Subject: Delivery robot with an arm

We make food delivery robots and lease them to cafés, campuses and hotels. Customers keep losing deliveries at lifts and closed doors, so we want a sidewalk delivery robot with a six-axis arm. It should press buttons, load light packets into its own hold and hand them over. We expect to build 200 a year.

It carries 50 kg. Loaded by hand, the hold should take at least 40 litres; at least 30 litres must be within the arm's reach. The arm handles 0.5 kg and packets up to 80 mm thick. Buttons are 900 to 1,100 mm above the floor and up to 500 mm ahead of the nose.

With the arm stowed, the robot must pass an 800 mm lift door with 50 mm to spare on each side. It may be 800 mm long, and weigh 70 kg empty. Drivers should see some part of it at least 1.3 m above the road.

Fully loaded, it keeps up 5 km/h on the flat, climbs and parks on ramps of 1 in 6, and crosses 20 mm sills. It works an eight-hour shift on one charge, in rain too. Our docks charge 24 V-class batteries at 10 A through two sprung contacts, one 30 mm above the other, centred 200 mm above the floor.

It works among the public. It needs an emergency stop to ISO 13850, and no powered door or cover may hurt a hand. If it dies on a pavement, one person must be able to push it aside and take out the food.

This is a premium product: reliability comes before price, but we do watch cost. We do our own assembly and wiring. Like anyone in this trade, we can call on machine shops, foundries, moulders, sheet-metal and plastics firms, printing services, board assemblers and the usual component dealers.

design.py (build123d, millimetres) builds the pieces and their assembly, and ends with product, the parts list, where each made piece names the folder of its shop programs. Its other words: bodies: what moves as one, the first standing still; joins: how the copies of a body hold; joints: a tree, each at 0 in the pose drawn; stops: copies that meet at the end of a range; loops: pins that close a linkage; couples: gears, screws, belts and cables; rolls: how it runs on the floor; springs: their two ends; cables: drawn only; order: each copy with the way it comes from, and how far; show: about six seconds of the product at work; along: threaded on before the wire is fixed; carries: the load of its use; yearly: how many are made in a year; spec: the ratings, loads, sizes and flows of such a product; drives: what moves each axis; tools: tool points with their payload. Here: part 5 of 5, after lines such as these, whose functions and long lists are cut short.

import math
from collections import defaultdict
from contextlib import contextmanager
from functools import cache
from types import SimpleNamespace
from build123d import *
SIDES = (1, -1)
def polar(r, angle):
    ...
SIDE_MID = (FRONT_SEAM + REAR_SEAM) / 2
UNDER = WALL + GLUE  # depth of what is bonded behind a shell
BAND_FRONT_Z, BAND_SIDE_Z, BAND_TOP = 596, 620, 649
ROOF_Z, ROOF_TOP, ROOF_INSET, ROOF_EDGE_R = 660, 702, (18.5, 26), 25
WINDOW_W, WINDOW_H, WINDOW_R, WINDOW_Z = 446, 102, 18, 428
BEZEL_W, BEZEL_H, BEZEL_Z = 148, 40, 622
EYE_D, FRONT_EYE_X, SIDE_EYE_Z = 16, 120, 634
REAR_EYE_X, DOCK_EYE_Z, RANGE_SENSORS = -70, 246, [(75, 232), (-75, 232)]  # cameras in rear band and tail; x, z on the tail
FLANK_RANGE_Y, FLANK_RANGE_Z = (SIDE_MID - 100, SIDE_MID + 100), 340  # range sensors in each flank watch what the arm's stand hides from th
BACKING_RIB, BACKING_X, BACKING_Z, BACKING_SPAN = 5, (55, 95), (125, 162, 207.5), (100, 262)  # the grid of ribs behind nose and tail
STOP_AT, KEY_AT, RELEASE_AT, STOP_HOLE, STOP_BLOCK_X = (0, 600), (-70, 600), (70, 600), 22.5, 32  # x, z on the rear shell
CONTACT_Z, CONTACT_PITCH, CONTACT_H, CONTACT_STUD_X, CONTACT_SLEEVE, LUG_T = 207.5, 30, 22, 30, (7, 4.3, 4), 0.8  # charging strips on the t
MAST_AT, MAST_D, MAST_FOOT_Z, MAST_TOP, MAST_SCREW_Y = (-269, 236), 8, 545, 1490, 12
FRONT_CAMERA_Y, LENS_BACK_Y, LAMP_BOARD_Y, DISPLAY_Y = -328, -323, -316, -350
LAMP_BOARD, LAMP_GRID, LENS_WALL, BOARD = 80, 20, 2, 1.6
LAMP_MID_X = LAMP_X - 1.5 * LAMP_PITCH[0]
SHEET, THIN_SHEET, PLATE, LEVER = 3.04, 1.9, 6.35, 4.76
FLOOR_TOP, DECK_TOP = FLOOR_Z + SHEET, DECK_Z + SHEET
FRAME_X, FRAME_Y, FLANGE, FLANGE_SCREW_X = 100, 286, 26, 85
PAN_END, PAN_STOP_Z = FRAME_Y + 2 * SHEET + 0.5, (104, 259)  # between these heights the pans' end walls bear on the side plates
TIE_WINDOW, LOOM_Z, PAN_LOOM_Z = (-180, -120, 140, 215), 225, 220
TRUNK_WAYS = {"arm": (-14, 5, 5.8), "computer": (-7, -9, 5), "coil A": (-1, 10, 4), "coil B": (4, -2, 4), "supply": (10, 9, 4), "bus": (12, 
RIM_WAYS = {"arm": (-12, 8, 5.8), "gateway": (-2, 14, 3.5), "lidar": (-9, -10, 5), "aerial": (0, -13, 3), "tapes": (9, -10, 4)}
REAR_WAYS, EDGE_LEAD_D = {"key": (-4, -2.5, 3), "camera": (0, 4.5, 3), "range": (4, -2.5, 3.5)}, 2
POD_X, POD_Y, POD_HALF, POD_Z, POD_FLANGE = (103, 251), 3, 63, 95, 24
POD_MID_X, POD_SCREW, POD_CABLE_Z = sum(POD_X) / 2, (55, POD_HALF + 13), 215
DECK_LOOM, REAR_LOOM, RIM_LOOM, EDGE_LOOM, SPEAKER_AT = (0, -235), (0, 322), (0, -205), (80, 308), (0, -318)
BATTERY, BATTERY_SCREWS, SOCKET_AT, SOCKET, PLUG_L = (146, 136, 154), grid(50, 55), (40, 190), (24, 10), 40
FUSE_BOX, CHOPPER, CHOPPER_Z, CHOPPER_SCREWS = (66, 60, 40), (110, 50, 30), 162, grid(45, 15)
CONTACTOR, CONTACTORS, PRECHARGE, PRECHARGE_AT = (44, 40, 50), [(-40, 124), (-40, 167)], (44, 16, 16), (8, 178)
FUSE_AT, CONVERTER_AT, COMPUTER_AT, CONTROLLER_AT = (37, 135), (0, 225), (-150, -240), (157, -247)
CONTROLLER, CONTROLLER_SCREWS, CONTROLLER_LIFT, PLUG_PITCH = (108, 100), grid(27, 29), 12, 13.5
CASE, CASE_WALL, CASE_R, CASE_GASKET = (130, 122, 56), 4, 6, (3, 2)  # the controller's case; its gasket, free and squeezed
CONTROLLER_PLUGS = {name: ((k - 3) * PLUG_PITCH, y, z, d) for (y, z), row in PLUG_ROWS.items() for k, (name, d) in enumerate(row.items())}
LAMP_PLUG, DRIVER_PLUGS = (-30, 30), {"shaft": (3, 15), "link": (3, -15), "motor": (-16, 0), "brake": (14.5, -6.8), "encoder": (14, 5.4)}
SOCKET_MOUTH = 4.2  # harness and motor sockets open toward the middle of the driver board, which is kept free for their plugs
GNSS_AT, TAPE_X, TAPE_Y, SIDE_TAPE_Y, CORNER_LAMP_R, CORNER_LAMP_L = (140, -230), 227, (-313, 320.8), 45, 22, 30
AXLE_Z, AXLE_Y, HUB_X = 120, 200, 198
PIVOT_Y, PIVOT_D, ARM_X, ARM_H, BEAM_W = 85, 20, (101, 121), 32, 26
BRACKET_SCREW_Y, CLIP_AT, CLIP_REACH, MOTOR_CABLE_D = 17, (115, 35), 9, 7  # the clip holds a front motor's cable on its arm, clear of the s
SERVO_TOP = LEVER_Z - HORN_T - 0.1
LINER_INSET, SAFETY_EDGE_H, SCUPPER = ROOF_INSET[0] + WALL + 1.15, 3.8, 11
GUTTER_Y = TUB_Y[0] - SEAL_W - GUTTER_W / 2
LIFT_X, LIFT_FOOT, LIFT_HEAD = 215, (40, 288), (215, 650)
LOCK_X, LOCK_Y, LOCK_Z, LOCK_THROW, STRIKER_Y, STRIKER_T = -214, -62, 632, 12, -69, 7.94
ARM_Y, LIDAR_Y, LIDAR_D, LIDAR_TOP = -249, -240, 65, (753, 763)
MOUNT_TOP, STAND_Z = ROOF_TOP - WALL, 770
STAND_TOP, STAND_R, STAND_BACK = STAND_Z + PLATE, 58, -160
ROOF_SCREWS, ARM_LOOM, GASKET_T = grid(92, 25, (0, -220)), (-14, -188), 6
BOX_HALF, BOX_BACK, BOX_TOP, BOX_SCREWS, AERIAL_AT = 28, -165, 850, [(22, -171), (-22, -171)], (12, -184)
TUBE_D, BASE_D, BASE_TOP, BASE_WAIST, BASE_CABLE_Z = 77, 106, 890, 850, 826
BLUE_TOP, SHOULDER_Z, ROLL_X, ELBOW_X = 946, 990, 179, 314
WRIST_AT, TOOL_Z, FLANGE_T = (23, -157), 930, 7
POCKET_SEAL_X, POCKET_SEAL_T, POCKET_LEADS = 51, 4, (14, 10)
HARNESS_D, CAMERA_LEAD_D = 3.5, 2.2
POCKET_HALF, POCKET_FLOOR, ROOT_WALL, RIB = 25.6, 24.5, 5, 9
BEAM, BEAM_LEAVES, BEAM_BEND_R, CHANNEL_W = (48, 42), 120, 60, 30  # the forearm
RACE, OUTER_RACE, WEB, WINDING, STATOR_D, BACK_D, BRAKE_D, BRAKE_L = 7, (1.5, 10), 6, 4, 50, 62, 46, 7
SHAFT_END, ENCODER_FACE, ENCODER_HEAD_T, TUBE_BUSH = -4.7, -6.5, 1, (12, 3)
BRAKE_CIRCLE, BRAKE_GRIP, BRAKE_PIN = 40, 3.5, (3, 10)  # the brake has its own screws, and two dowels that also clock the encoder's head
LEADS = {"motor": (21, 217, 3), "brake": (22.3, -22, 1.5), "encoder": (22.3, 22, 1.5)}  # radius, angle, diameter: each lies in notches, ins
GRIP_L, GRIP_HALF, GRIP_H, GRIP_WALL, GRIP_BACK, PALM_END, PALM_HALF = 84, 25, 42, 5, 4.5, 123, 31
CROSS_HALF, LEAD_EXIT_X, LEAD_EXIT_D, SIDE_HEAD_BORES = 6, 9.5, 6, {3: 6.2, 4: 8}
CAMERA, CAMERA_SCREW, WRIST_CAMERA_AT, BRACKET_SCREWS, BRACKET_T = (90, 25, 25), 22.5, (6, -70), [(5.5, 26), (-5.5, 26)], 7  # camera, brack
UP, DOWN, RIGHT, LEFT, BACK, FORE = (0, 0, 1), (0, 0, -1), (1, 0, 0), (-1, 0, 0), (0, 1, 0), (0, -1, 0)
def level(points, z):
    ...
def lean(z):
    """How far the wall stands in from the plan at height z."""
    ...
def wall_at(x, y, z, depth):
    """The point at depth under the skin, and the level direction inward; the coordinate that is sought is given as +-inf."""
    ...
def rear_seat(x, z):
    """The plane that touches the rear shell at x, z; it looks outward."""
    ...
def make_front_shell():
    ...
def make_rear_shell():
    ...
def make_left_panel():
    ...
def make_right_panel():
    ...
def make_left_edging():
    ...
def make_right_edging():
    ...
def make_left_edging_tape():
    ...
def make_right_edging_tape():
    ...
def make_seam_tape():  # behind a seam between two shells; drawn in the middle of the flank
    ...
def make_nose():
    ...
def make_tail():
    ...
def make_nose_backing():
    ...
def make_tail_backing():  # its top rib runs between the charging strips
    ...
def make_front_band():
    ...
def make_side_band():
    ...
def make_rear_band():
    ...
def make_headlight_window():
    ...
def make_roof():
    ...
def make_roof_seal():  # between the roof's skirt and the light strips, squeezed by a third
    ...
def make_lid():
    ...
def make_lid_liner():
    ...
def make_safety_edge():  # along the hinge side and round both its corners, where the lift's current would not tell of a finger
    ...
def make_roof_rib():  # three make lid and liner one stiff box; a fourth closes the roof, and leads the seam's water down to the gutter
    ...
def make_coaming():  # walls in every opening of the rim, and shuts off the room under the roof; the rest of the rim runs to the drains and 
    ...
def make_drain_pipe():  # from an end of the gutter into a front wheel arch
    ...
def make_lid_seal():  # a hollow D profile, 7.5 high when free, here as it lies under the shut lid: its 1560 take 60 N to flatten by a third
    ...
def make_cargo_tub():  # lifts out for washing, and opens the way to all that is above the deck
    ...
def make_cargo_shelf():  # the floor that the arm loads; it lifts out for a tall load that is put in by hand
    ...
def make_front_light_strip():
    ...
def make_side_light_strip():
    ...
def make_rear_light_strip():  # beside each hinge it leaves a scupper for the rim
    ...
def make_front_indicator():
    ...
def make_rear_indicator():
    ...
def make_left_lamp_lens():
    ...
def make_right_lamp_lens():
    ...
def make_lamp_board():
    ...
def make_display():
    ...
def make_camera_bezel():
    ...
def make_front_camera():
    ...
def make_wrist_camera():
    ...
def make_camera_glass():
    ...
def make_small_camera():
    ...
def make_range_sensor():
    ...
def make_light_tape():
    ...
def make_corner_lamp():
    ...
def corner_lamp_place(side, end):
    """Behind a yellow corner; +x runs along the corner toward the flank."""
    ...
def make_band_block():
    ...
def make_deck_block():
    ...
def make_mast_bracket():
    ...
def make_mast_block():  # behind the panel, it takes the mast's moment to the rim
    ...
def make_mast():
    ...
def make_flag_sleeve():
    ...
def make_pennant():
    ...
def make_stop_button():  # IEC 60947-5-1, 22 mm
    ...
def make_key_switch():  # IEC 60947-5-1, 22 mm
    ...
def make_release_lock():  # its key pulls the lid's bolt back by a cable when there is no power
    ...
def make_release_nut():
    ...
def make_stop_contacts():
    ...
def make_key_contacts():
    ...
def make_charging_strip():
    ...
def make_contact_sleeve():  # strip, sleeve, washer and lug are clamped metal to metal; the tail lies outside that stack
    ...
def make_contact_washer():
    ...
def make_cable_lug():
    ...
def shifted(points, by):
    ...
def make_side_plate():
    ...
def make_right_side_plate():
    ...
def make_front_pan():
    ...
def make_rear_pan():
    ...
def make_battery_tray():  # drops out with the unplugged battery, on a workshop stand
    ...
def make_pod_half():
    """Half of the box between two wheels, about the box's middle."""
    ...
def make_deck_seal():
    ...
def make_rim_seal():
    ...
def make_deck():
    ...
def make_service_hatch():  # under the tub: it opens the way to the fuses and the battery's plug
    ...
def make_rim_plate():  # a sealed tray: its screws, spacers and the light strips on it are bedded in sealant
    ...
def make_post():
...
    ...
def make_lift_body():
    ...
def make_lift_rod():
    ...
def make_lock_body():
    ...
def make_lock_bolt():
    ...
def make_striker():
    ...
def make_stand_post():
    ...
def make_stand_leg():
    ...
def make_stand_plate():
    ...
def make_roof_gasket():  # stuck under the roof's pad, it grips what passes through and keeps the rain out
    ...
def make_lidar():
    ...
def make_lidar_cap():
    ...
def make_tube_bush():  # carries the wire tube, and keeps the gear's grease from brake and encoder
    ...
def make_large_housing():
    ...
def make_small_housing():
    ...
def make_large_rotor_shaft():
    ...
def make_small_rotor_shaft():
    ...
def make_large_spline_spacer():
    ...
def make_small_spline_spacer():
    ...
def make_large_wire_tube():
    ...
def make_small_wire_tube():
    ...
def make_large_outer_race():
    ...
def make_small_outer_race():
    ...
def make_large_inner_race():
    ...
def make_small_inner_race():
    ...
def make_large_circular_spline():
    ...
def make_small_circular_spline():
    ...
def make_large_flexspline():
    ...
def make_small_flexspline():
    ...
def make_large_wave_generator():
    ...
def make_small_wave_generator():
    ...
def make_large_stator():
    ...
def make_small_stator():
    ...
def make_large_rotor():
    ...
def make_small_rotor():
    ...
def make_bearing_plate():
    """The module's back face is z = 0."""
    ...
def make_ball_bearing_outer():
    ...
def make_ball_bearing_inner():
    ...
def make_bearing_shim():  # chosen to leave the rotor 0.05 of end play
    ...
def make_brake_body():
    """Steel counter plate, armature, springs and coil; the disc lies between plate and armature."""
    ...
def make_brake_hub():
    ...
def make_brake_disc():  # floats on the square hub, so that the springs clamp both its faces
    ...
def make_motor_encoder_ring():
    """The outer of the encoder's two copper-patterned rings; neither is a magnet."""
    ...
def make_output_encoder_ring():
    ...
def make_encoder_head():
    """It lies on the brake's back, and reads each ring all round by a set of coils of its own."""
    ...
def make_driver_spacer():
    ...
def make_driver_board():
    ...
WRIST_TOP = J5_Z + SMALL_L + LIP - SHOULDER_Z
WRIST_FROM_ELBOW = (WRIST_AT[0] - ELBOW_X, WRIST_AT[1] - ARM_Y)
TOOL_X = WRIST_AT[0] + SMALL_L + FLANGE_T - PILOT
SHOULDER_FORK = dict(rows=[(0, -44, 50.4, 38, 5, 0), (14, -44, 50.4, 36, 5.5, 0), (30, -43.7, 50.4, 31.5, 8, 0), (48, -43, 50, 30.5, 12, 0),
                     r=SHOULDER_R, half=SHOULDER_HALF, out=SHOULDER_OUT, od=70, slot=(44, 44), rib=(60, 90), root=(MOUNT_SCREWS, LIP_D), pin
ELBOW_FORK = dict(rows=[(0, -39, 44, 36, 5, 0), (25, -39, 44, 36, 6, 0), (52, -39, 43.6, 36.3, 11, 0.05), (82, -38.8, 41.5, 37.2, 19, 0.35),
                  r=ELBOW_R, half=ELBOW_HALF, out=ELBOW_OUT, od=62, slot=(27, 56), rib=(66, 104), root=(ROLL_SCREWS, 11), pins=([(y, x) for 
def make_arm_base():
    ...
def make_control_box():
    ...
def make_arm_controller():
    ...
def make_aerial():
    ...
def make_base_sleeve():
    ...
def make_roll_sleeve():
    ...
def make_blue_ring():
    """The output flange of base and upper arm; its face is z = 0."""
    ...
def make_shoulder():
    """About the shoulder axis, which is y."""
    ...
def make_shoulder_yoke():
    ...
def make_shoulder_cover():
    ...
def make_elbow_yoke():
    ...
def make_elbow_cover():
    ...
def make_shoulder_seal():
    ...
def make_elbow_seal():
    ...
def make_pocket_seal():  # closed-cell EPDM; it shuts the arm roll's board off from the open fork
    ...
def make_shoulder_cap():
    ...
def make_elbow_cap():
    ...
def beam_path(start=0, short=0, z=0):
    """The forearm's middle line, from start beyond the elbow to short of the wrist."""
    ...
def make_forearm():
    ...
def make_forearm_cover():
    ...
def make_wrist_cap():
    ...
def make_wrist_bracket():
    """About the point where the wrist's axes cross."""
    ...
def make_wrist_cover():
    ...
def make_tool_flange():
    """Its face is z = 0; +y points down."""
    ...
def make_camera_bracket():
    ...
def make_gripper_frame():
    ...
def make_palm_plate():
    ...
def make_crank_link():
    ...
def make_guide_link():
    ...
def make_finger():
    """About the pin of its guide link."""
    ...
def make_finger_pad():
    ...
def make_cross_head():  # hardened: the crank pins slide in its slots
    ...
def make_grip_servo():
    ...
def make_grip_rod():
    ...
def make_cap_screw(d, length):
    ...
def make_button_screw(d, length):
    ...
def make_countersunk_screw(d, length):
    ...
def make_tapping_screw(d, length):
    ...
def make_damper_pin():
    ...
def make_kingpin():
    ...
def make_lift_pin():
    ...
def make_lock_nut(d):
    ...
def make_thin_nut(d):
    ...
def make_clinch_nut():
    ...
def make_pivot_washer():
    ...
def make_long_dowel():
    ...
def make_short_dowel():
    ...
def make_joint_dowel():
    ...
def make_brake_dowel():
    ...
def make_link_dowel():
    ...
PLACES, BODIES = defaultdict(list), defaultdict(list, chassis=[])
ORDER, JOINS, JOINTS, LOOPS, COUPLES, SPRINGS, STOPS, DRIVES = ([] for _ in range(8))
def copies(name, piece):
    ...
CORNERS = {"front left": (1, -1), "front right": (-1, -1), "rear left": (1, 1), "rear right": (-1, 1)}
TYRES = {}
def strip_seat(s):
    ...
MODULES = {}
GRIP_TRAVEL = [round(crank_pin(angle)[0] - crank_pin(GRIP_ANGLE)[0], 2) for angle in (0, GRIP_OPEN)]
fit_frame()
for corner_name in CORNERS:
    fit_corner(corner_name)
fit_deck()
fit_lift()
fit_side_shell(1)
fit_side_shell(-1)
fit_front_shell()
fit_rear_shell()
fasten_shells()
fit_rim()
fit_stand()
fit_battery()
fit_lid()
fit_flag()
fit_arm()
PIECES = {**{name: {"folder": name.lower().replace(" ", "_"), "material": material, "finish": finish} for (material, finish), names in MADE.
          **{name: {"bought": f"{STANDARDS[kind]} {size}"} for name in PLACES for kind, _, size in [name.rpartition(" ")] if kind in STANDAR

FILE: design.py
# ---- Wiring
# The key switch wakes the battery's protection board; with the key off, the pack's terminals are dead.
# 24 V, 60 A: battery > plug > main fuse > contactor A > contactor B > back to the fuse box's switched bank, where each branch has its fuse:
# two wheel drivers (30 A each; 14 A peak a motor), steering servo (5 A), arm (10 A) and brake chopper (15 A), which takes what a full battery refuses.
# The minus runs in a core of its own from the plug to the fuse box's minus bar, where the return core of every branch ends; the frame carries no current.
# The precharge module lies across B, and its input on A's coil: A closes first, the drives charge through 3.3 ohm (9 A at most), and B closes 0.3 s later.
# 24 V, 3 A, live bank: fuse box > controller board > lid lock, and through the stop button > contactor coils and lid lift (H bridge);
# its own 12 V, 2 A > lamp boards, light tapes, corner lamps, range sensors and speaker. Tapes and corner lamps are two addressable chains, so each corner flashes alone.
# 24 V, 7.5 A, live bank: fuse box > converter. 12 V, 10 A: converter > computer > lidar.
# 5 V, 3 A: computer > display, six cameras and satellite aerial, which also serves its 4G and Wi-Fi. 5 V, 0.9 A: arm controller > wrist camera.
# 24 V, 10 A: charging strips > blocking diode and 15 A fuse > battery, so that the strips are dead off the dock.
# The stop has two channels, each with its own contact, cable, plug, input and contactor. A breaks the plus of coil A, of the lift's bridge and of the drives' enable wire;
# B breaks the return of coil B. Either alone takes power from wheels, steering and arm, and the brakes close. A short between the two cables blows the controller's fuse.
# The controller does not start again unless both channels have opened, and both mirror contacts have closed.
# The controller board reads the lift's current and position, and turns the lid back at 40 N on the rod until it is within 4 of its seal.
# Along the hinge, where that would be 600 N on a finger, the safety edge turns it back at 10 N; its 8k2 end resistor shows a broken lead.
# With no power, the release lock draws the bolt, and 30 N of a hand lift the lid.
# The two range sensors in the tail stop the robot as it reverses; the tail's camera finds the dock.
# Two more in each flank stop it when its steered path would bring that side within 50 of what they find. All six share the range cable, each with a core for its pulse.
# Each hub motor's cable carries phases, Hall sensors, encoder, brake and the brake lever's switch to its wheel driver. CAN and enable: controller > servo > wheel drivers.
# The arm's harness (24 V on 2 x 2 x 0.5 mm2, CAN) runs from the arm controller from driver board to driver board through the hollow joints, and ends on the grip servo.
# The joints share 10 A from the bus, under the plugs' 13. Each board feeds its motor (large: 7 A lasting, 15 A at the crest, 11 A rms; small: 4 and 10), its brake and its encoder.
# The wrist camera has a micro-coax USB lead of its own, in one length from the arm controller, beside the harness and past all boards.
# Leads are threaded with their contacts crimped on, and the keyed housings are clipped on afterwards.
# In the joints the harness is a bundle of loose PTFE wires, free to twist; it is drawn as one cable
CABLES = []


def cable(d, *way, first=None, last=None):
    """Through points, and along each Axis among them; a body's name holds for the points that follow it."""
    body, stops, held = "chassis", [], {}
    for item in way:
        if isinstance(item, str):
            body = item
        elif isinstance(item, Axis):
            held[len(stops)] = item.direction
            stops.append((body, item.position))
        else:
            stops.append((body, Vector(item)))
    runs = [(b - a).normalized() for (_, a), (_, b) in zip(stops, stops[1:])]
    lengths = [(b - a).length for (_, a), (_, b) in zip(stops, stops[1:])]
    turns = [first or runs[0], *(a * n ** 2 + b * m ** 2 for a, b, n, m in zip(runs, runs[1:], lengths, lengths[1:])), last or runs[-1]]
    for k, line in held.items():
        turns[k] = line * math.copysign(1, line.dot(runs[k - 1] + runs[k]))
    CABLES.append({"d": d, "finish": "black rubber", "through": [[body, [round(c, 2) for c in p], [round(c, 3) for c in Vector(t).normalized()]] for (body, p), t in zip(stops, turns)]})


def plug(name):
    """From a plug of the controller board, out through the cable entry."""
    (x, y, z, _), face, case = CONTROLLER_PLUGS[name], CASE[1] / 2, Vector(*CONTROLLER_AT, DECK_TOP)
    top = case + (x, y, CONTROLLER_LIFT + BOARD)
    return [top, Axis(top + (0, 0, 8), UP), *(Axis(case + (x, at, z), BACK) for at in (min(y + 24, face - 8), face + 3))]


def pierced(at, way, z):
    """Straight up through a membrane grommet in a sheet whose top is at z."""
    return [Axis((at[0] + way[0], at[1] + way[1], z + lift), UP) for lift in (-SHEET - 3, 3)]


def trunk(name):
    """From the rear bay over the battery, and up through the deck."""
    x, y = shifted([TRUNK_WAYS[name][:2]], DECK_LOOM)[0]
    return [(x, 100, 248), (x, 60, 258), (x, -100, 258), (x, y + 60, 248), (x, y + 16, 246), *pierced(DECK_LOOM, TRUNK_WAYS[name], DECK_TOP)]


def inboard(name, y, z):
    """From the controller toward the middle, behind the arm's post."""
    x = CONTROLLER_AT[0] + CONTROLLER_PLUGS[name][0]
    return [*plug(name), (x - 7, y - 12, z), (x - 26, y, z), (62, y, z), (30, y - 14, z)]


def aft(name, x, z):
    """From the controller to the rear, between the tub and the lift."""
    return [*plug(name), (min(CONTROLLER_AT[0] + CONTROLLER_PLUGS[name][0], x - 8), -163, z), (x - 2, -135, z), (x, -100, z), (x, 100, z), (x, 230, z)]

def wire_chassis():
    (first, second), (fx, fy), converter, computer = (Vector(*at, 110) for at in CONTACTORS), FUSE_AT, CONVERTER_AT[1], Vector(*COMPUTER_AT, DECK_TOP)
    port, stud = lambda y, z: [computer + (x, y, z) for x in (50, 68)], Vector(CONTACTOR[0] / 2, 0)
    fuse = lambda x, y: [(fx + x, fy + y, FLOOR_TOP + FUSE_BOX[2] + lift) for lift in (0, 18)]
    relay = lambda at, x, y: [(at.X + x, at.Y + y, FLOOR_TOP + CONTACTOR[2] + lift) for lift in (0, 14)]
    battery = Vector(SOCKET_AT[0], BATTERY[1] / 2 + PLUG_L, SOCKET_AT[1])
    for x in (-4.6, 4.6):  # plus and minus
        cable(9, battery + (x, 0, -3), battery + (x, 28, -13), *fuse(3 + x, 17)[::-1], first=BACK, last=DOWN)
    cable(9, (fx - FUSE_BOX[0] / 2, first.Y, first.Z), first + stud)
    cable(9, relay(first, -14, -10)[0], (first.X - 14, (first.Y + second.Y) / 2, 174), relay(second, -14, 10)[0], first=UP, last=DOWN)
    cable(9, second + stud - (0, 10), (fx - FUSE_BOX[0] / 2, second.Y - 10, second.Z))
    for s in SIDES:
        end = Vector(PRECHARGE_AT[0] - PRECHARGE[0] / 2 + 5, PRECHARGE_AT[1] + s * 4, FLOOR_TOP + PRECHARGE[2])
        cable(2.5, end, end + (0, 0, 34), end + (-9, 0, 46), relay(second, 14 - 3 * s, PRECHARGE_AT[1] - second.Y + s * 4)[0], first=UP, last=DOWN)
    cable(2.5, *relay(first, 6, 12), (-16, 166, 172), (8, PRECHARGE_AT[1], 160), (PRECHARGE_AT[0] + 6, PRECHARGE_AT[1], FLOOR_TOP + PRECHARGE[2]), first=UP, last=DOWN)
    cable(5, (fx, fy + FUSE_BOX[1] / 2, 108), (fx, converter - 35, 108))
    cable(5, *fuse(-10, 23), (24, 185, 172), (20, 230, CHOPPER_Z), (20, PAN_END - SHEET - CHOPPER[2], CHOPPER_Z), first=UP, last=BACK)
    for s in SIDES:
        lug = strip_seat(s).from_local_coords((CONTACT_STUD_X - 17, 0, -CONTACT_SLEEVE[2] - 3.5))
        cable(4, lug, lug + (-12, -12, 0), (s * 5 + 4, FRAME_Y + 18, 219), (s * 5 + 4, FRAME_Y - 12, 219), (fx + 20 + s * 5, fy + 50, 185), *fuse(22 + s * 4, 22)[::-1], first=LEFT, last=DOWN)
    deck = lambda name: pierced(DECK_LOOM, TRUNK_WAYS[name], DECK_TOP)
    cable(4, *fuse(-24, 17), (12, fy + 2, 210), *trunk("supply"), (12, -214, 298), *inboard("supply", -149, 302)[::-1], first=UP, last=DOWN)
    cable(4, *relay(first, 12, 0), (-12, first.Y, 205), *trunk("coil A"), (2, -212, 304), *inboard("coil A", -144, 307)[::-1], first=UP, last=DOWN)
    cable(4, *relay(second, 12, -10), (-2, second.Y - 16, 205), *trunk("coil B"), (6, -222, 310), *inboard("coil B", -139, 312)[::-1], first=UP, last=DOWN)
    cable(5, (-7, converter - 30, FLOOR_TOP + 32), (-7, 170, 215), *trunk("computer"), (-22, -248, 295), *port(-8, 20)[::-1], first=UP, last=LEFT)
    cable(3.5, *plug("host"), (124, -168, 326), (96, -166, 338), (70, -196, 340), (0, -250, 335), *port(-18, 40)[::-1], first=UP, last=LEFT)
    cable(3, *plug("speaker"), (108, -171, 318), (88, -176, 316), (82, -215, 310), (82, -280, 298), (56, -310, 290), (11, SPEAKER_AT[1], DECK_TOP + 13), first=UP, last=LEFT)
    cable(4, *inboard("bus", -134, 317), (14, -228, 314), *deck("bus")[::-1], (9, -226, 200), (8, -222, SERVO_TOP), first=UP, last=DOWN)
    cable(5, *fuse(-26, -12), (-20, 118, 190), (-66, 108, 222), (-83, 70, 240), (-83, -60, 240), (-70, -200, 225), (-22, -222, 185), (-20, -222, SERVO_TOP), first=UP, last=DOWN)
    driver_top, hole = POD_Z + THIN_SHEET / 2 + 36, lambda s, y, z: [(s * x, y, LOOM_Z + z) for x in (86, 112)]
    cable(3.5, (24, -222, SERVO_TOP), (30, -220, 190), (76, -120, 232), (80, -30, 234), *hole(1, -8, 6), (150, -20, 190), (150, -30, driver_top), first=UP, last=DOWN)
    cable(3.5, (135, -30, driver_top), (132, -14, 200), *hole(1, 0, 12)[::-1], (76, 0, 251), (0, 0, 251), (-76, 0, 251), *hole(-1, 0, 12), (-132, -14, 200), (-135, -30, driver_top), first=UP, last=DOWN)
    for s in SIDES:
        cable(7, *fuse(s * 26, -22), *[(-24, 103, 180)] * (s < 0), (s * 72, 100, 192), (s * 80, 75, 212), (s * 81, 30, 216), (s * 98, 6, LOOM_Z - 7), (s * 135, 12, 185), (s * 135, 25, driver_top), first=UP, last=DOWN)
    for corner, (side, end) in CORNERS.items():
        x, wall, carrier = side * POD_MID_X, POD_Y + end * POD_HALF, f"{corner} {'knuckle' if end < 0 else 'arm'}"
        clip = (side * (CLIP_AT[0] - CLIP_REACH), -PIVOT_Y - CLIP_AT[1], AXLE_Z + ARM_H / 2 + MOTOR_CABLE_D / 2 + 1)
        outlet, sided = (x, wall, POD_CABLE_Z), lambda *points: [(side * u, y, z) for u, y, z in points]
        steered = [Axis(outlet, BACK), *sided((170, -80, 219), (151, -89, 222), (128, -86, 216), (116, -84, 198)), f"{corner} arm", *sided((111, -90, 160), (108, -99, 146)),
                   *(Axis(Vector(clip) + (0, y, 0), BACK) for y in (5, -5)), *sided((112, -148, 144), (125, -163, 138), (137, -171, 120)), carrier, *sided((154, -186, 74))]
        trailing = [outlet, *sided((150, wall + 32, 190)), carrier, *sided((140, 112, 130), (152, 178, 74))]
        cable(MOTOR_CABLE_D, (x, POD_Y + end * 20, driver_top), (x, POD_Y + end * 26, 190), *(steered if end < 0 else trailing),
              *sided((171, end * (AXLE_Y - 5), 61), (193, end * AXLE_Y, 67), (HUB_X + 5, end * AXLE_Y, AXLE_Z - 32)), first=UP, last=UP)
    terminals = lambda at, u=0: [rear_seat(*at).from_local_coords((u, below, -31)) for below in (18, 40)]
    for name, x, u in (("stop A", 187, 6), ("stop B", 197, -6)):
        cable(3, *aft(name, x, 300), (x - 8, 290 - u, 345), (130, 333 - u / 2, 440), (70, 333 - u / 2, 470), (14, 320 - u, 520), *terminals(STOP_AT, u)[::-1], first=UP, last=UP)
    tail = lambda name: pierced(REAR_LOOM, REAR_WAYS[name], DECK_TOP)
    cable(3, *terminals(KEY_AT), (-50, 320, 440), (-6, 320, 320), *tail("key")[::-1], (-6, 312, PAN_LOOM_Z + 13), (-8, PAN_END, PAN_LOOM_Z + 6), (-10, 260, PAN_LOOM_Z + 6), (26, 190, 222), battery + (0, 30, 10), battery + (0, 0, 6), first=DOWN, last=FORE)
    sensors = [wall_at(x, math.inf, z, UNDER + 21.3)[0] for x, z in RANGE_SENSORS]
    notch = lambda x: [(x + u * math.copysign(1, x), PAN_END + 5, RANGE_SENSORS[0][1]) for u in (6, -6)]
    cable(3.5, *aft("range", 187, 320), (174, 278, 320), (130, 294, 320), (60, 296, 320), (10, 315, 305), *tail("range")[::-1], (20, 306, 240), *notch(BACKING_X[0])[::-1], sensors[0] - (4, 12), sensors[0] - (3, 0), first=UP, last=BACK)
    cable(3.5, sensors[0] + (3, 0), sensors[0] + (0, -14, 6), *(Vector(p) + (0, 0, 4) for p in notch(BACKING_X[0])), (0, PAN_END + 10, 248), *notch(-BACKING_X[0])[::-1], sensors[1] + (3, -12), sensors[1], first=FORE, last=BACK)
    flank = lambda s, y: wall_at(s * math.inf, y, FLANK_RANGE_Z, 21.1)[0]
    near, far = FLANK_RANGE_Y
    for y in FLANK_RANGE_Y:  # on the left they branch off the range cable; to the right a branch runs in front of the tub
        cable(3, (187, y + 40, 320), (191, y + 22, 332), (218, y + 4, FLANK_RANGE_Z), flank(1, y), first=FORE, last=RIGHT)
    cable(3, (185, -135, 320), (176, -136, 350), (140, -133, 385), (0, -130, 392), (-140, -132, 390), (-190, -122, 384), (-216, -98, 362), flank(-1, near) + (0, -4, 0), first=UP, last=LEFT)
    cable(3, flank(-1, near) + (0, 4, 0), (-226, near + 21, FLANK_RANGE_Z), (-226, far - 21, FLANK_RANGE_Z), flank(-1, far), first=RIGHT, last=LEFT)
    lip = wall_at(123, math.inf, ROOF_Z, LINER_INSET - lean(ROOF_Z) - 2)[0]
    slack = level([(75, 304), (66, 302), (60, 309), (67, 315), (90, 315), (112, 315)], BAND_TOP + 8)  # a loop between coaming and light tape, which pays out as the lid opens
    cable(EDGE_LEAD_D, *aft("edge", 197, 320), (186, 286, 400), (120, 298, 560), (84, 305, 615), *pierced(EDGE_LOOM, (0, 0), BAND_TOP), *slack, (121, 320, 656), "lid", lip, first=UP, last=UP)
    release = [rear_seat(*RELEASE_AT).from_local_coords((0, 0, -30)), (58, 296, 588), (20, 293, 572), (-150, 294, 566), (-198, 284, 562), (-210, 245, 560), (-205, 100, 560), (-206, 20, 568)]
    cable(4, *release, (LOCK_X + 4, LOCK_Y + 50, 600), (LOCK_X + 4, LOCK_Y + 50, LOCK_Z - 12), first=FORE, last=UP)
    motor = Vector(LIFT_X, *LIFT_FOOT) + (Vector(0, *LIFT_HEAD) - Vector(0, *LIFT_FOOT)).normalized() * 50
    cable(4, *aft("lift", 192, 310)[:-2], (204, -40, 322), (LIFT_X, 15, 345), "lift", motor + (0, -12.8, 5.5), first=UP)
    cable(3, *plug("lock"), (168, -166, 334), (130, -176, 420), (0, -190, 560), (-150, -160, 600), (-192, -136, 606), (-209, -100, 607), (-209, -70, 604), (LOCK_X, LOCK_Y + 14, 606), (LOCK_X, LOCK_Y + 22, LOCK_Z - 12), first=UP, last=UP)
    left, right = ((s * (LAMP_MID_X + LAMP_PLUG[0]), LAMP_BOARD_Y, WINDOW_Z + LAMP_PLUG[1]) for s in SIDES)
    cable(3, *plug("lamps"), (157, -170, 332), (156, -186, 370), (150, -280, 430), Vector(left) + (0, 14, -4), left, first=UP, last=FORE)
    cable(3, left, Vector(left) + (-6, 14, 2), (70, -304, 480), (-70, -304, 480), Vector(right) + (6, 14, 2), right, first=BACK, last=FORE)
    # the computer's leads
    top = lambda x, y: [computer + (x, y, z) for z in (58, 80)]
    cable(4, *top(45, -45), (-70, -305, 410), (-20, -314, WINDOW_Z), (-20, DISPLAY_Y + 18, WINDOW_Z), first=UP, last=FORE)
    cable(4, *top(45, -30), (-90, -262, 560), (-20, -258, 615), (0, -285, BEZEL_Z), (0, FRONT_CAMERA_Y + CAMERA[2], BEZEL_Z), first=UP, last=FORE)
    eye = wall_at(FRONT_EYE_X, -math.inf, BEZEL_Z, 16.2)[0]
    cable(3, *top(45, -15), (-60, -245, 520), (90, -250, 600), eye + (0, 18, 0), eye, first=UP, last=FORE)
    for s in SIDES:
        eye = wall_at(s * math.inf, SIDE_MID, SIDE_EYE_Z, 16)[0]
        cable(3, *top(45, 8 * s + 8), (s * 120 - 40, -205, 540), (s * 224, -185, 590), (s * 232, -140, 588), (s * 226, -95, 582), (s * 220, -10, 590), eye + (-s * 16, -4, -8), eye, first=UP, last=(s, 0, 0))
    eye, dock = wall_at(REAR_EYE_X, math.inf, SIDE_EYE_Z, 16.2)[0], wall_at(0, math.inf, DOCK_EYE_Z, UNDER + 15)[0]
    beside = lambda x, y, z: [*top(-45, y), (x, -140, z + 30), (x, -90, z), (x, 100, z), (x, 230, z), (x + 12, 280, z)]
    cable(3, *beside(-192, 54, 340), (-140, 298, 420), (-112, 296, 560), eye + (-14, -22, -8), eye, first=UP, last=BACK)
    cable(3, *beside(-190, 42, 320), (-130, 294, 320), (-60, 298, 320), (-4, 322, 305), *tail("camera")[::-1], dock + (0, -10, 9), dock, first=UP, last=BACK)
    rim = lambda name: [(*shifted([RIM_WAYS[name][:2]], RIM_LOOM)[0], 600), *pierced(RIM_LOOM, RIM_WAYS[name], BAND_TOP)]
    cable(3, *top(45, 30), *rim("aerial"), (30, -222, 672), (85, GNSS_AT[1], 660), (GNSS_AT[0] - 29, GNSS_AT[1], BAND_TOP + 6), first=UP, last=RIGHT)
    cable(5, *top(45, 42), *rim("lidar"), (-2, LIDAR_Y + 2, 682), (0, LIDAR_Y, MOUNT_TOP), first=UP, last=UP)
    z = BAND_TOP + 4
    split = [(30, -240, 668), (100, -290, z + 2)]
    cable(4, *plug("tapes"), (143, -170, 334), (120, -190, 450), *rim("tapes"), *split, (112, TAPE_Y[0] + 4, z), (100, TAPE_Y[0], z), first=UP, last=LEFT)
    for s in SIDES:
        front, rear = ([corner_lamp_place(s, end).from_local_coords((u * CORNER_LAMP_L / 2, 0, 4)) for u in (-1, 1)] for end in (-1, 1))
        cable(3, split[1] if s > 0 else (-100, TAPE_Y[0], z), (s * 140, -310, z + 2), (s * 180, -311, z + 2), front[0], first=(s, 0, 0), last=(s, 0.6, 0))
        cable(3, front[1], (s * 224, -240, z), *((s * TAPE_X, y, z + 4.2) for y in (GUTTER_Y - 20, GUTTER_Y + 20, STRIKER_Y - 12, STRIKER_Y + 7)), (s * TAPE_X, SIDE_TAPE_Y - 100, z), first=(s * 0.1, 1, 0), last=BACK)
        cable(3, rear[0], (s * 188, 308, z), *((s * x, 299.8, z) for x in (170, 165, 136, 131)), (s * 121, 304, z), (s * 112, TAPE_Y[1] - 2, z + 1), (s * 100, TAPE_Y[1], z), first=(-s, 0.3, 0), last=(-s, 0, 0))
    cable(3, (-TAPE_X, SIDE_TAPE_Y + 100, z), (-TAPE_X, SIDE_TAPE_Y + 130, z + 2), (-224, MAST_AT[1], z + 2), rear[1], first=BACK, last=BACK)
    x, y = ARM_LOOM
    gateway = lambda u: [(x + u, y, z) for z in (690, STAND_TOP)] + [(x + u, BOX_BACK - 8, STAND_TOP + 17)]
    cable(5.8, *fuse(-26, 0), (-10, fy - 2, 205), *trunk("arm"), *rim("arm"), *gateway(-1.8), first=UP, last=UP)
    cable(3.5, *top(45, 54), *rim("gateway"), *gateway(3), first=UP, last=UP)
    cable(1.8, (AERIAL_AT[0], BOX_BACK - 11.5, BOX_TOP - 22), (*AERIAL_AT, BOX_TOP - 18), (*AERIAL_AT, BOX_TOP - 11), first=FORE, last=UP)


def wire_arm():
    def local(name, *points):
        return [(MODULES[name][0] * Pos(p)).position for p in points]

    def back(name, *points):
        """Points at their heights over the back of a driver board."""
        return local(name, *((x, y, MODULES[name][1].board_z - BOARD - height) for x, y, height in points))

    def bore(name, x, y, z):
        return Axis(local(name, (x, y, z))[0], MODULES[name][0].z_axis.direction)

    def link(name, d=HARNESS_D):
        """From the socket whose harness leaves along the link: out of its mouth, and up over the middle of the board."""
        x, y = DRIVER_PLUGS["link"]
        return back(name, (x, y + SOCKET_MOUTH, d / 2), (x + 0.5, y + 10, d / 2 + 0.8), (x + 2.5, 3, d / 2 + 2))

    def through(name):
        """From the other socket's mouth into the hollow shaft, and out at the output."""
        x, y = DRIVER_PLUGS["shaft"]
        return [MODULES[name][2], *back(name, (x, y - SOCKET_MOUTH, 1.8), (x - 1, 4.5, 2.4), (1.3, 0.3, -1), (1.3, 0, -10)), MODULES[name][3], bore(name, 0, -1.3, -5)]

    def past(name, x, y):
        """The camera's lead comes over the board from x, y, and goes through the hollow shaft beside the harness."""
        return [MODULES[name][2], *back(name, (x, y, 4.2), (-2.4, 5, 3.4), (-1.8, 0.3, -1), (-1.8, 0, -10)), MODULES[name][3], bore(name, 0, 1.8, -5)]

    for name, (_, j, case, _) in MODULES.items():
        notch, (x, y) = polar(*LEADS["motor"][:2]), DRIVER_PLUGS["motor"]
        cable(3, case, *local(name, (*notch, j.plate_z + 0.5)), *back(name, (*notch, -1), (x + 2, -12.5, 3.2), (x + 9, -7, 2.8), (x + 8, y - 0.5, 1.8), (x + SOCKET_MOUTH, y, 1.6)))
        for which, start in (("brake", j.back_z - BRAKE_GRIP), ("encoder", j.back_z - BRAKE_L - ENCODER_HEAD_T)):
            notch, (x, y) = polar(*LEADS[which][:2]), DRIVER_PLUGS[which]
            cable(1.5, case, *local(name, (*notch, start)), *back(name, (*notch, -0.5), (notch[0] - 1.8, (notch[1] + y) / 2, 1.5), (x + 2, y, 1)))
    shoulder = lambda *points: [Vector(0, ARM_Y, SHOULDER_Z) + p for p in points]
    elbow = lambda *points: [Vector(ELBOW_X - x, ARM_Y - z, SHOULDER_Z - y) for x, y, z in points]
    forearm = lambda *points: [Vector(ELBOW_X, ARM_Y, SHOULDER_Z) + p for p in points]
    wrist = lambda *points: [Vector(*WRIST_AT, TOOL_Z) + p for p in points]
    tool = lambda *points: [Vector(TOOL_X, WRIST_AT[1], TOOL_Z) + p for p in points]

    def ear(fork, s):
        """From a fork's axis into its pocket: s is 1 for the harness, and -1 for the camera's lead."""
        (y, z), r, (rise, beside) = POCKET_LEADS, fork["od"] / 2, (1.9, 0.55) if s > 0 else (3.8, -1.2)
        slot = [(x, fork["out"] + rise, beside) for x in ((4.5, 20) if s > 0 else (5, 9, 16, 20))]
        return [*slot, (r + 3, fork["out"] - 1, s * 2), (r + 8, fork["half"] - 2, s * 4), *((fork["rib"][0] - x, y, s * z) for x in (11, 3)), (fork["rib"][1] - 2, 6, s * 12)]

    (wx, wy), middle = WRIST_FROM_ELBOW, beam_path(70, 70, 10)

    def beam(v):
        """From the elbow's board along the forearm to the wrist's, v beside the middle of each slot."""
        leaving = [(*shifted([polar(r, BEAM_LEAVES)], polar(v, BEAM_LEAVES - 90))[0], z) for r, z in ((22, 34), (29, 29), (31.2, 23), (32.9, 18.5), (33.5, 15), (38, 12))]
        along = [tuple(middle.position_at(k / 6) + middle.tangent_at(k / 6).cross(Vector(UP)) * (9.5 + v)) for k in range(7)]
        return forearm(*leaving, *along, *((wx + x, wy + v, z) for x, z in ((42, 11), (35.5, 13), (33.4, 18), (32.6, WRIST_TOP - 4), (32.4, WRIST_TOP + 2))))

    neck = lambda x: shoulder((x, -0.5, -44), (x, -10, -33.4), (x, -26, -32.5), (x, -37, -27))
    root = lambda z: elbow((ELBOW_X - ROLL_X - ROOT_WALL - 3, 0, z))
    bend = lambda y: wrist((-1.5, y, 34.5), (-3.6, y, 30.8), (-7.5, y, 28.6), (-13, y + 1, 27))
    cable(5.8, (-1.4, BOX_BACK - 11.5, BASE_CABLE_Z), (-1.4, ARM_Y + 36, BASE_CABLE_Z), (2, ARM_Y + 18, BASE_CABLE_Z + 14), *link("base", 5.8)[::-1])
    cable(HARNESS_D, *through("base"), *neck(-1.3), *link("shoulder")[::-1])
    cable(HARNESS_D, *through("shoulder"), *shoulder(*ear(SHOULDER_FORK, 1)), *link("arm roll")[::-1])
    cable(HARNESS_D, *through("arm roll"), *root(1.3), *elbow(*ear(ELBOW_FORK, 1)[::-1]), bore("elbow", 0, -1.3, -5), "forearm", *through("elbow")[4:0:-1])
    cable(HARNESS_D, "forearm", *link("elbow"), *beam(1.5), *forearm((wx + 22, wy - 8, WRIST_TOP + 11.5)), *link("wrist")[::-1])
    cable(HARNESS_D, *through("wrist"), *bend(1.3), *wrist((-17, 5, 21)), *link("tool roll")[::-1])
    cable(HARNESS_D, *through("tool roll"), *tool((0, 0, -1.3), (13, 0, -1.3)))
    x, drop = WRIST_CAMERA_AT
    cable(CAMERA_LEAD_D, (3.2, BOX_BACK - 11.5, BASE_CABLE_Z), (3.2, ARM_Y + 36, BASE_CABLE_Z), (6, ARM_Y + 20, BASE_CABLE_Z + 8), *past("base", 4, 12), *neck(2), *past("shoulder", -6, 16),
          *shoulder(*ear(SHOULDER_FORK, -1)), *past("arm roll", -6, 4), *root(-1.8), *elbow(*ear(ELBOW_FORK, -1)[::-1]), bore("elbow", 0, 1.8, -5), "forearm", *past("elbow", 0, 12)[4:0:-1],
          *beam(-1.8), *past("wrist", 22, 6), *bend(-1.8), *past("tool roll", -4, 16), *tool((0, 0.5, 1.8), (6.5, 3, 1.8), (LEAD_EXIT_X, 10, 0.5), (LEAD_EXIT_X, 20, 0), (LEAD_EXIT_X, GRIP_HALF, 0), (LEAD_EXIT_X, 31, -8), (9, 27, -26),
                                                                                            (4, 21, -40), (x - 12, 17, drop + 22), (x - 14, 17, drop + CAMERA[1] / 2)), first=FORE, last=DOWN)


wire_chassis()
wire_arm()


if __name__ == "__main__":
    assembly = Compound(children=[
        *copies("Side plate", make_side_plate()),  # Side plate
        *copies("Clinch nut", make_clinch_nut()),  # Clinch nut
        *copies("Loom grommet", make_loom_grommet()),  # Loom grommet
        *copies("Damper bracket", make_damper_bracket()),  # Damper bracket
        *copies("Button screw M6x16", make_button_screw(6, 16)),  # Button screw M6x16
        *copies("Pivot housing", make_pivot_housing()),  # Pivot housing
        *copies("Pivot shaft", make_pivot_shaft()),  # Pivot shaft
        *copies("Pivot shim", make_pivot_shim()),  # Pivot shim
        *copies("Pivot circlip", make_pivot_circlip()),  # Pivot circlip
        *copies("Right side plate", make_right_side_plate()),  # Right side plate
        *copies("Rear pan", make_rear_pan()),  # Rear pan
        *copies("Contactor", make_contactor()),  # Contactor
        *copies("Precharge module", make_precharge_module()),  # Precharge module
        *copies("Button screw M4x12", make_button_screw(4, 12)),  # Button screw M4x12
        *copies("Fuse box", make_fuse_box()),  # Fuse box
        *copies("Converter", make_converter()),  # Converter
        *copies("Brake chopper", make_brake_chopper()),  # Brake chopper
        *copies("Front pan", make_front_pan()),  # Front pan
        *copies("Steering servo", make_steering_servo()),  # Steering servo
        *copies("Servo horn", make_servo_horn()),  # Servo horn
        *copies("Button screw M5x12", make_button_screw(5, 12)),  # Button screw M5x12
        *copies("Pitman arm", make_pitman_arm()),  # Pitman arm
        *copies("Button screw M4x10", make_button_screw(4, 10)),  # Button screw M4x10
        *copies("Button screw M5x10", make_button_screw(5, 10)),  # Button screw M5x10
        *copies("Front arm", make_front_arm()),  # Front arm
        *copies("Pivot bush", make_pivot_bush()),  # Pivot bush
        *copies("Kingpin bush", make_kingpin_bush()),  # Kingpin bush
        *copies("Cable clip", make_cable_clip()),  # Cable clip
        *copies("Pivot washer", make_pivot_washer()),  # Pivot washer
        *copies("Button screw M8x20", make_button_screw(8, 20)),  # Button screw M8x20
        *copies("Damper body", make_damper_body()),  # Damper body
        *copies("Damper rod", make_damper_rod()),  # Damper rod
        *copies("Coil spring", make_coil_spring()),  # Coil spring
        *copies("Damper pin", make_damper_pin()),  # Damper pin
        *copies("Tie rod", make_tie_rod()),  # Tie rod
        *copies("Thin nut M6", make_thin_nut(6)),  # Thin nut M6
        *copies("Rod end eye", make_rod_end_eye()),  # Rod end eye
        *copies("Rod end ball", make_rod_end_ball()),  # Rod end ball
        *copies("Cap screw M6x30", make_cap_screw(6, 30)),  # Cap screw M6x30
        *copies("Lock nut M6", make_lock_nut(6)),  # Lock nut M6
        *copies("Knuckle", make_knuckle()),  # Knuckle
        *copies("Hub stator", make_hub_stator()),  # Hub stator
        *copies("Hub rotor", make_hub_rotor()),  # Hub rotor
        *copies("Brake lever", make_brake_lever()),  # Brake lever
        *copies("Tyre", make_tyre()),  # Tyre
        *copies("Wheel disc", make_wheel_disc()),  # Wheel disc
        *copies("Button screw M4x8", make_button_screw(4, 8)),  # Button screw M4x8
        *copies("Wheel ring", make_wheel_ring()),  # Wheel ring
        *copies("Wheel cap", make_wheel_cap()),  # Wheel cap
        *copies("Cap screw M6x20", make_cap_screw(6, 20)),  # Cap screw M6x20
        *copies("Steering arm", make_steering_arm()),  # Steering arm
        *copies("Kingpin", make_kingpin()),  # Kingpin
        *copies("Rear arm", make_rear_arm()),  # Rear arm
        *copies("Deck", make_deck()),  # Deck
        *copies("Deck seal", make_deck_seal()),  # Deck seal
        *copies("Trunk grommet", make_trunk_grommet()),  # Trunk grommet
        *copies("Key lead grommet", make_key_lead_grommet()),  # Key lead grommet
        *copies("Deck lug", make_deck_lug()),  # Deck lug
        *copies("Wheel driver", make_wheel_driver()),  # Wheel driver
        *copies("Pod half", make_pod_half()),  # Pod half
        *copies("Pod grommet", make_pod_grommet()),  # Pod grommet
        *copies("Computer", make_computer()),  # Computer
        *copies("Controller case", make_controller_case()),  # Controller case
        *copies("Controller board", make_controller_board()),  # Controller board
        *copies("Cable entry", make_cable_entry()),  # Cable entry
        *copies("Controller gasket", make_controller_gasket()),  # Controller gasket
        *copies("Controller lid", make_controller_lid()),  # Controller lid
        *copies("Cap screw M3x12", make_cap_screw(3, 12)),  # Cap screw M3x12
        *copies("Speaker", make_speaker()),  # Speaker
        *copies("Button screw M3x6", make_button_screw(3, 6)),  # Button screw M3x6
        *copies("Post", make_post()),  # Post
        *copies("Button screw M6x20", make_button_screw(6, 20)),  # Button screw M6x20
        *copies("Lift body", make_lift_body()),  # Lift body
        *copies("Lift rod", make_lift_rod()),  # Lift rod
        *copies("Lid lug", make_lid_lug()),  # Lid lug
        *copies("Lift pin", make_lift_pin()),  # Lift pin
        *copies("Left panel", make_left_panel()),  # Left panel
        *copies("Left edging tape", make_left_edging_tape()),  # Left edging tape
        *copies("Left edging", make_left_edging()),  # Left edging
        *copies("Side band", make_side_band()),  # Side band
        *copies("Small camera", make_small_camera()),  # Small camera
        *copies("Band block", make_band_block()),  # Band block
        *copies("Deck block", make_deck_block()),  # Deck block
        *copies("Right panel", make_right_panel()),  # Right panel
        *copies("Right edging tape", make_right_edging_tape()),  # Right edging tape
        *copies("Right edging", make_right_edging()),  # Right edging

        *copies("Mast bracket", make_mast_bracket()),  # Mast bracket
        *copies("Mast block", make_mast_block()),  # Mast block
        *copies("Cap screw M4x35", make_cap_screw(4, 35)),  # Cap screw M4x35
        *copies("Lock nut M4", make_lock_nut(4)),  # Lock nut M4
        *copies("Front shell", make_front_shell()),  # Front shell
        *copies("Nose", make_nose()),  # Nose
        *copies("Nose backing", make_nose_backing()),  # Nose backing
        *copies("Front band", make_front_band()),  # Front band
        *copies("Headlight window", make_headlight_window()),  # Headlight window
        *copies("Display", make_display()),  # Display
        *copies("Left lamp lens", make_left_lamp_lens()),  # Left lamp lens
        *copies("Lamp board", make_lamp_board()),  # Lamp board
        *copies("Tapping screw 2.9x9.5", make_tapping_screw(2.9, 9.5)),  # Tapping screw 2.9x9.5
        *copies("Right lamp lens", make_right_lamp_lens()),  # Right lamp lens
        *copies("Camera bezel", make_camera_bezel()),  # Camera bezel
        *copies("Front camera", make_front_camera()),  # Front camera
        *copies("Camera glass", make_camera_glass()),  # Camera glass
        *copies("Button screw M3x8", make_button_screw(3, 8)),  # Button screw M3x8
        *copies("Rear shell", make_rear_shell()),  # Rear shell
        *copies("Tail", make_tail()),  # Tail
        *copies("Rear band", make_rear_band()),  # Rear band
        *copies("Range sensor", make_range_sensor()),  # Range sensor
        *copies("Tail backing", make_tail_backing()),  # Tail backing
        *copies("Stop button", make_stop_button()),  # Stop button
        *copies("Stop contacts", make_stop_contacts()),  # Stop contacts
        *copies("Key switch", make_key_switch()),  # Key switch
        *copies("Key contacts", make_key_contacts()),  # Key contacts
        *copies("Release lock", make_release_lock()),  # Release lock
        *copies("Release nut", make_release_nut()),  # Release nut
        *copies("Charging strip", make_charging_strip()),  # Charging strip
        *copies("Contact sleeve", make_contact_sleeve()),  # Contact sleeve
        *copies("Contact washer", make_contact_washer()),  # Contact washer
        *copies("Cable lug", make_cable_lug()),  # Cable lug
        *copies("Cap screw M5x20", make_cap_screw(5, 20)),  # Cap screw M5x20
        *copies("Seam tape", make_seam_tape()),  # Seam tape
        *copies("Rim plate", make_rim_plate()),  # Rim plate
        *copies("Rim seal", make_rim_seal()),  # Rim seal
        *copies("Rim grommet", make_rim_grommet()),  # Rim grommet
        *copies("Edge lead grommet", make_edge_lead_grommet()),  # Edge lead grommet
        *copies("Lock body", make_lock_body()),  # Lock body
        *copies("Lock bolt", make_lock_bolt()),  # Lock bolt
        *copies("Hinge leaf", make_hinge_leaf()),  # Hinge leaf
        *copies("Light tape", make_light_tape()),  # Light tape
        *copies("Corner lamp", make_corner_lamp()),  # Corner lamp
        *copies("Satellite aerial", make_satellite_aerial()),  # Satellite aerial
        *copies("Coaming", make_coaming()),  # Coaming
        *copies("Lid seal", make_lid_seal()),  # Lid seal
        *copies("Tapping screw 3.9x13", make_tapping_screw(3.9, 13)),  # Tapping screw 3.9x13
        *copies("Drain pipe", make_drain_pipe()),  # Drain pipe
        *copies("Front light strip", make_front_light_strip()),  # Front light strip
        *copies("Rear light strip", make_rear_light_strip()),  # Rear light strip
        *copies("Side light strip", make_side_light_strip()),  # Side light strip
        *copies("Front indicator", make_front_indicator()),  # Front indicator
        *copies("Rear indicator", make_rear_indicator()),  # Rear indicator
        *copies("Mount spacer", make_mount_spacer()),  # Mount spacer
        *copies("Mount plate", make_mount_plate()),  # Mount plate
        *copies("Cable bush", make_cable_bush()),  # Cable bush
        *copies("Lidar", make_lidar()),  # Lidar
        *copies("Lidar cap", make_lidar_cap()),  # Lidar cap
        *copies("Stand post", make_stand_post()),  # Stand post
        *copies("Stand leg", make_stand_leg()),  # Stand leg
        *copies("Cap screw M4x16", make_cap_screw(4, 16)),  # Cap screw M4x16
        *copies("Countersunk screw M6x70", make_countersunk_screw(6, 70)),  # Countersunk screw M6x70
        *copies("Roof", make_roof()),  # Roof
        *copies("Roof gasket", make_roof_gasket()),  # Roof gasket
        *copies("Roof seal", make_roof_seal()),  # Roof seal
        *copies("Roof rib", make_roof_rib()),  # Roof rib
        *copies("Stand plate", make_stand_plate()),  # Stand plate
        *copies("Control box", make_control_box()),  # Control box
        *copies("Arm controller", make_arm_controller()),  # Arm controller
        *copies("Aerial", make_aerial()),  # Aerial
        *copies("Tapping screw 2.9x16", make_tapping_screw(2.9, 16)),  # Tapping screw 2.9x16
        *copies("Countersunk screw M4x16", make_countersunk_screw(4, 16)),  # Countersunk screw M4x16
        *copies("Cargo tub", make_cargo_tub()),  # Cargo tub
        *copies("Cargo shelf", make_cargo_shelf()),  # Cargo shelf
        *copies("Lid liner", make_lid_liner()),  # Lid liner
        *copies("Safety edge", make_safety_edge()),  # Safety edge
        *copies("Striker", make_striker()),  # Striker
        *copies("Lid", make_lid()),  # Lid
        *copies("Cap screw M5x40", make_cap_screw(5, 40)),  # Cap screw M5x40
        *copies("Lock nut M5", make_lock_nut(5)),  # Lock nut M5
        *copies("Mast", make_mast()),  # Mast
        *copies("Flag sleeve", make_flag_sleeve()),  # Flag sleeve
        *copies("Pennant", make_pennant()),  # Pennant
        *copies("Arm base", make_arm_base()),  # Arm base
        *copies("Large housing", make_large_housing()),  # Large housing
        *copies("Ball bearing outer", make_ball_bearing_outer()),  # Ball bearing outer
        *copies("Ball bearing inner", make_ball_bearing_inner()),  # Ball bearing inner
        *copies("Large stator", make_large_stator()),  # Large stator
        *copies("Large rotor shaft", make_large_rotor_shaft()),  # Large rotor shaft
        *copies("Large rotor", make_large_rotor()),  # Large rotor
        *copies("Tube bush", make_tube_bush()),  # Tube bush
        *copies("Bearing plate", make_bearing_plate()),  # Bearing plate
        *copies("Brake dowel", make_brake_dowel()),  # Brake dowel
        *copies("Bearing shim", make_bearing_shim()),  # Bearing shim
        *copies("Joint dowel", make_joint_dowel()),  # Joint dowel
        *copies("Brake hub", make_brake_hub()),  # Brake hub
        *copies("Brake body", make_brake_body()),  # Brake body
        *copies("Brake disc", make_brake_disc()),  # Brake disc
        *copies("Motor encoder ring", make_motor_encoder_ring()),  # Motor encoder ring
        *copies("Large wave generator", make_large_wave_generator()),  # Large wave generator
        *copies("Large circular spline", make_large_circular_spline()),  # Large circular spline
        *copies("Large spline spacer", make_large_spline_spacer()),  # Large spline spacer
        *copies("Cap screw M3x20", make_cap_screw(3, 20)),  # Cap screw M3x20
        *copies("Large outer race", make_large_outer_race()),  # Large outer race
        *copies("Large inner race", make_large_inner_race()),  # Large inner race
        *copies("Large flexspline", make_large_flexspline()),  # Large flexspline
        *copies("Cap screw M5x10", make_cap_screw(5, 10)),  # Cap screw M5x10
        *copies("Large wire tube", make_large_wire_tube()),  # Large wire tube
        *copies("Output encoder ring", make_output_encoder_ring()),  # Output encoder ring
        *copies("Encoder head", make_encoder_head()),  # Encoder head
        *copies("Driver spacer", make_driver_spacer()),  # Driver spacer
        *copies("Driver board", make_driver_board()),  # Driver board
        *copies("Cap screw M2.5x6", make_cap_screw(2.5, 6)),  # Cap screw M2.5x6
        *copies("Cap screw M3x10", make_cap_screw(3, 10)),  # Cap screw M3x10
        *copies("Base sleeve", make_base_sleeve()),  # Base sleeve
        *copies("Link dowel", make_link_dowel()),  # Link dowel
        *copies("Blue ring", make_blue_ring()),  # Blue ring
        *copies("Cable sleeve", make_cable_sleeve()),  # Cable sleeve
        *copies("Countersunk screw M4x10", make_countersunk_screw(4, 10)),  # Countersunk screw M4x10
        *copies("Shoulder", make_shoulder()),  # Shoulder
        *copies("Button screw M3x10", make_button_screw(3, 10)),  # Button screw M3x10
        *copies("Shoulder yoke", make_shoulder_yoke()),  # Shoulder yoke
        *copies("Small housing", make_small_housing()),  # Small housing
        *copies("Small stator", make_small_stator()),  # Small stator
        *copies("Small rotor shaft", make_small_rotor_shaft()),  # Small rotor shaft
        *copies("Small rotor", make_small_rotor()),  # Small rotor
        *copies("Small wave generator", make_small_wave_generator()),  # Small wave generator
        *copies("Small circular spline", make_small_circular_spline()),  # Small circular spline
        *copies("Small spline spacer", make_small_spline_spacer()),  # Small spline spacer
        *copies("Small outer race", make_small_outer_race()),  # Small outer race
        *copies("Small inner race", make_small_inner_race()),  # Small inner race
        *copies("Small flexspline", make_small_flexspline()),  # Small flexspline
        *copies("Cap screw M4x8", make_cap_screw(4, 8)),  # Cap screw M4x8
        *copies("Small wire tube", make_small_wire_tube()),  # Small wire tube
        *copies("Roll sleeve", make_roll_sleeve()),  # Roll sleeve
        *copies("Pocket seal", make_pocket_seal()),  # Pocket seal
        *copies("Shoulder cap", make_shoulder_cap()),  # Shoulder cap
        *copies("Shoulder cover", make_shoulder_cover()),  # Shoulder cover
        *copies("Shoulder seal", make_shoulder_seal()),  # Shoulder seal
        *copies("Elbow yoke", make_elbow_yoke()),  # Elbow yoke
        *copies("Forearm", make_forearm()),  # Forearm
        *copies("Wrist cap", make_wrist_cap()),  # Wrist cap
        *copies("Cap screw M2.5x10", make_cap_screw(2.5, 10)),  # Cap screw M2.5x10
        *copies("Forearm cover", make_forearm_cover()),  # Forearm cover
        *copies("Wrist bracket", make_wrist_bracket()),  # Wrist bracket
        *copies("Wrist cover", make_wrist_cover()),  # Wrist cover
        *copies("Elbow cap", make_elbow_cap()),  # Elbow cap
        *copies("Elbow cover", make_elbow_cover()),  # Elbow cover
        *copies("Elbow seal", make_elbow_seal()),  # Elbow seal
        *copies("Tool flange", make_tool_flange()),  # Tool flange
        *copies("Gripper frame", make_gripper_frame()),  # Gripper frame
        *copies("Lead sleeve", make_lead_sleeve()),  # Lead sleeve
        *copies("Grip servo", make_grip_servo()),  # Grip servo
        *copies("Grip rod", make_grip_rod()),  # Grip rod
        *copies("Cross head", make_cross_head()),  # Cross head
        *copies("Button screw M3x16", make_button_screw(3, 16)),  # Button screw M3x16
        *copies("Finger", make_finger()),  # Finger
        *copies("Finger pad", make_finger_pad()),  # Finger pad
        *copies("Crank link", make_crank_link()),  # Crank link
        *copies("Long dowel", make_long_dowel()),  # Long dowel
        *copies("Short dowel", make_short_dowel()),  # Short dowel
        *copies("Guide link", make_guide_link()),  # Guide link
        *copies("Palm plate", make_palm_plate()),  # Palm plate
        *copies("Button screw M2.5x8", make_button_screw(2.5, 8)),  # Button screw M2.5x8
        *copies("Camera bracket", make_camera_bracket()),  # Camera bracket
        *copies("Wrist camera", make_wrist_camera()),  # Wrist camera
        *copies("Button screw M3x12", make_button_screw(3, 12)),  # Button screw M3x12
        *copies("Battery tray", make_battery_tray()),  # Battery tray
        *copies("Battery", make_battery()),  # Battery
        *copies("Button screw M6x12", make_button_screw(6, 12)),  # Button screw M6x12
        *copies("Battery plug", make_battery_plug()),  # Battery plug
        *copies("Service hatch", make_service_hatch()),  # Service hatch
    ])

product = {
    "name": "Sidewalk delivery robot with a six-axis arm",
    "yearly": 200,
    "pieces": PIECES,
    "bodies": dict(BODIES),
    "joins": JOINS,
    "joints": JOINTS,
    "stops": STOPS,
    "loops": LOOPS,
    "couples": COUPLES,
    "springs": SPRINGS,
    "drives": DRIVES,
    "rolls": {"along": list(FORE), "wheels": [[wheel, tyre] for wheel, tyre in TYRES.items()]},
    "tools": [{"on": "Palm plate-1", "at": [TOOL_X + 180, WRIST_AT[1], TOOL_Z], "payload_kg": 0.5}],
    "carries": [{"on": ["Cargo tub-1"], "newtons": 500}],
    "cables": CABLES,
    "order": ORDER,
    "show": [
        {"move": {"roll": 300, "steer": 15, "front left swing": 0, "front right swing": 0}, "seconds": 1},
        {"move": {"steer": 0, "front left swing": 0, "front right swing": 0, "shoulder": -55, "base": -40, "lock": LOCK_THROW}, "seconds": 0.7},
        {"move": {"lift": 150, "elbow": -45, "arm roll": -90, "wrist": -160}, "seconds": 1.4},
        {"move": {"base": 90}, "seconds": 0.9},
        {"move": {"shoulder": 0, "elbow": -68, "tool roll": 90}, "seconds": 0.8},
        {"move": {"grip": GRIP_TRAVEL[0]}, "seconds": 0.5},
        {"move": {"shoulder": -55, "elbow": -45}, "seconds": 0.7},
        {"move": {"base": -90}, "seconds": 1.1},
        {"move": {"shoulder": -70, "elbow": -110, "wrist": -170}, "seconds": 0.7},
        {"light": True, "seconds": 0.4}],
    "spec": {"grams": 63000, "volts": 24, "run_hours": 8, "loads": [{"on": "Cargo shelf-1", "newtons": 500, "way": list(DOWN)}]}}
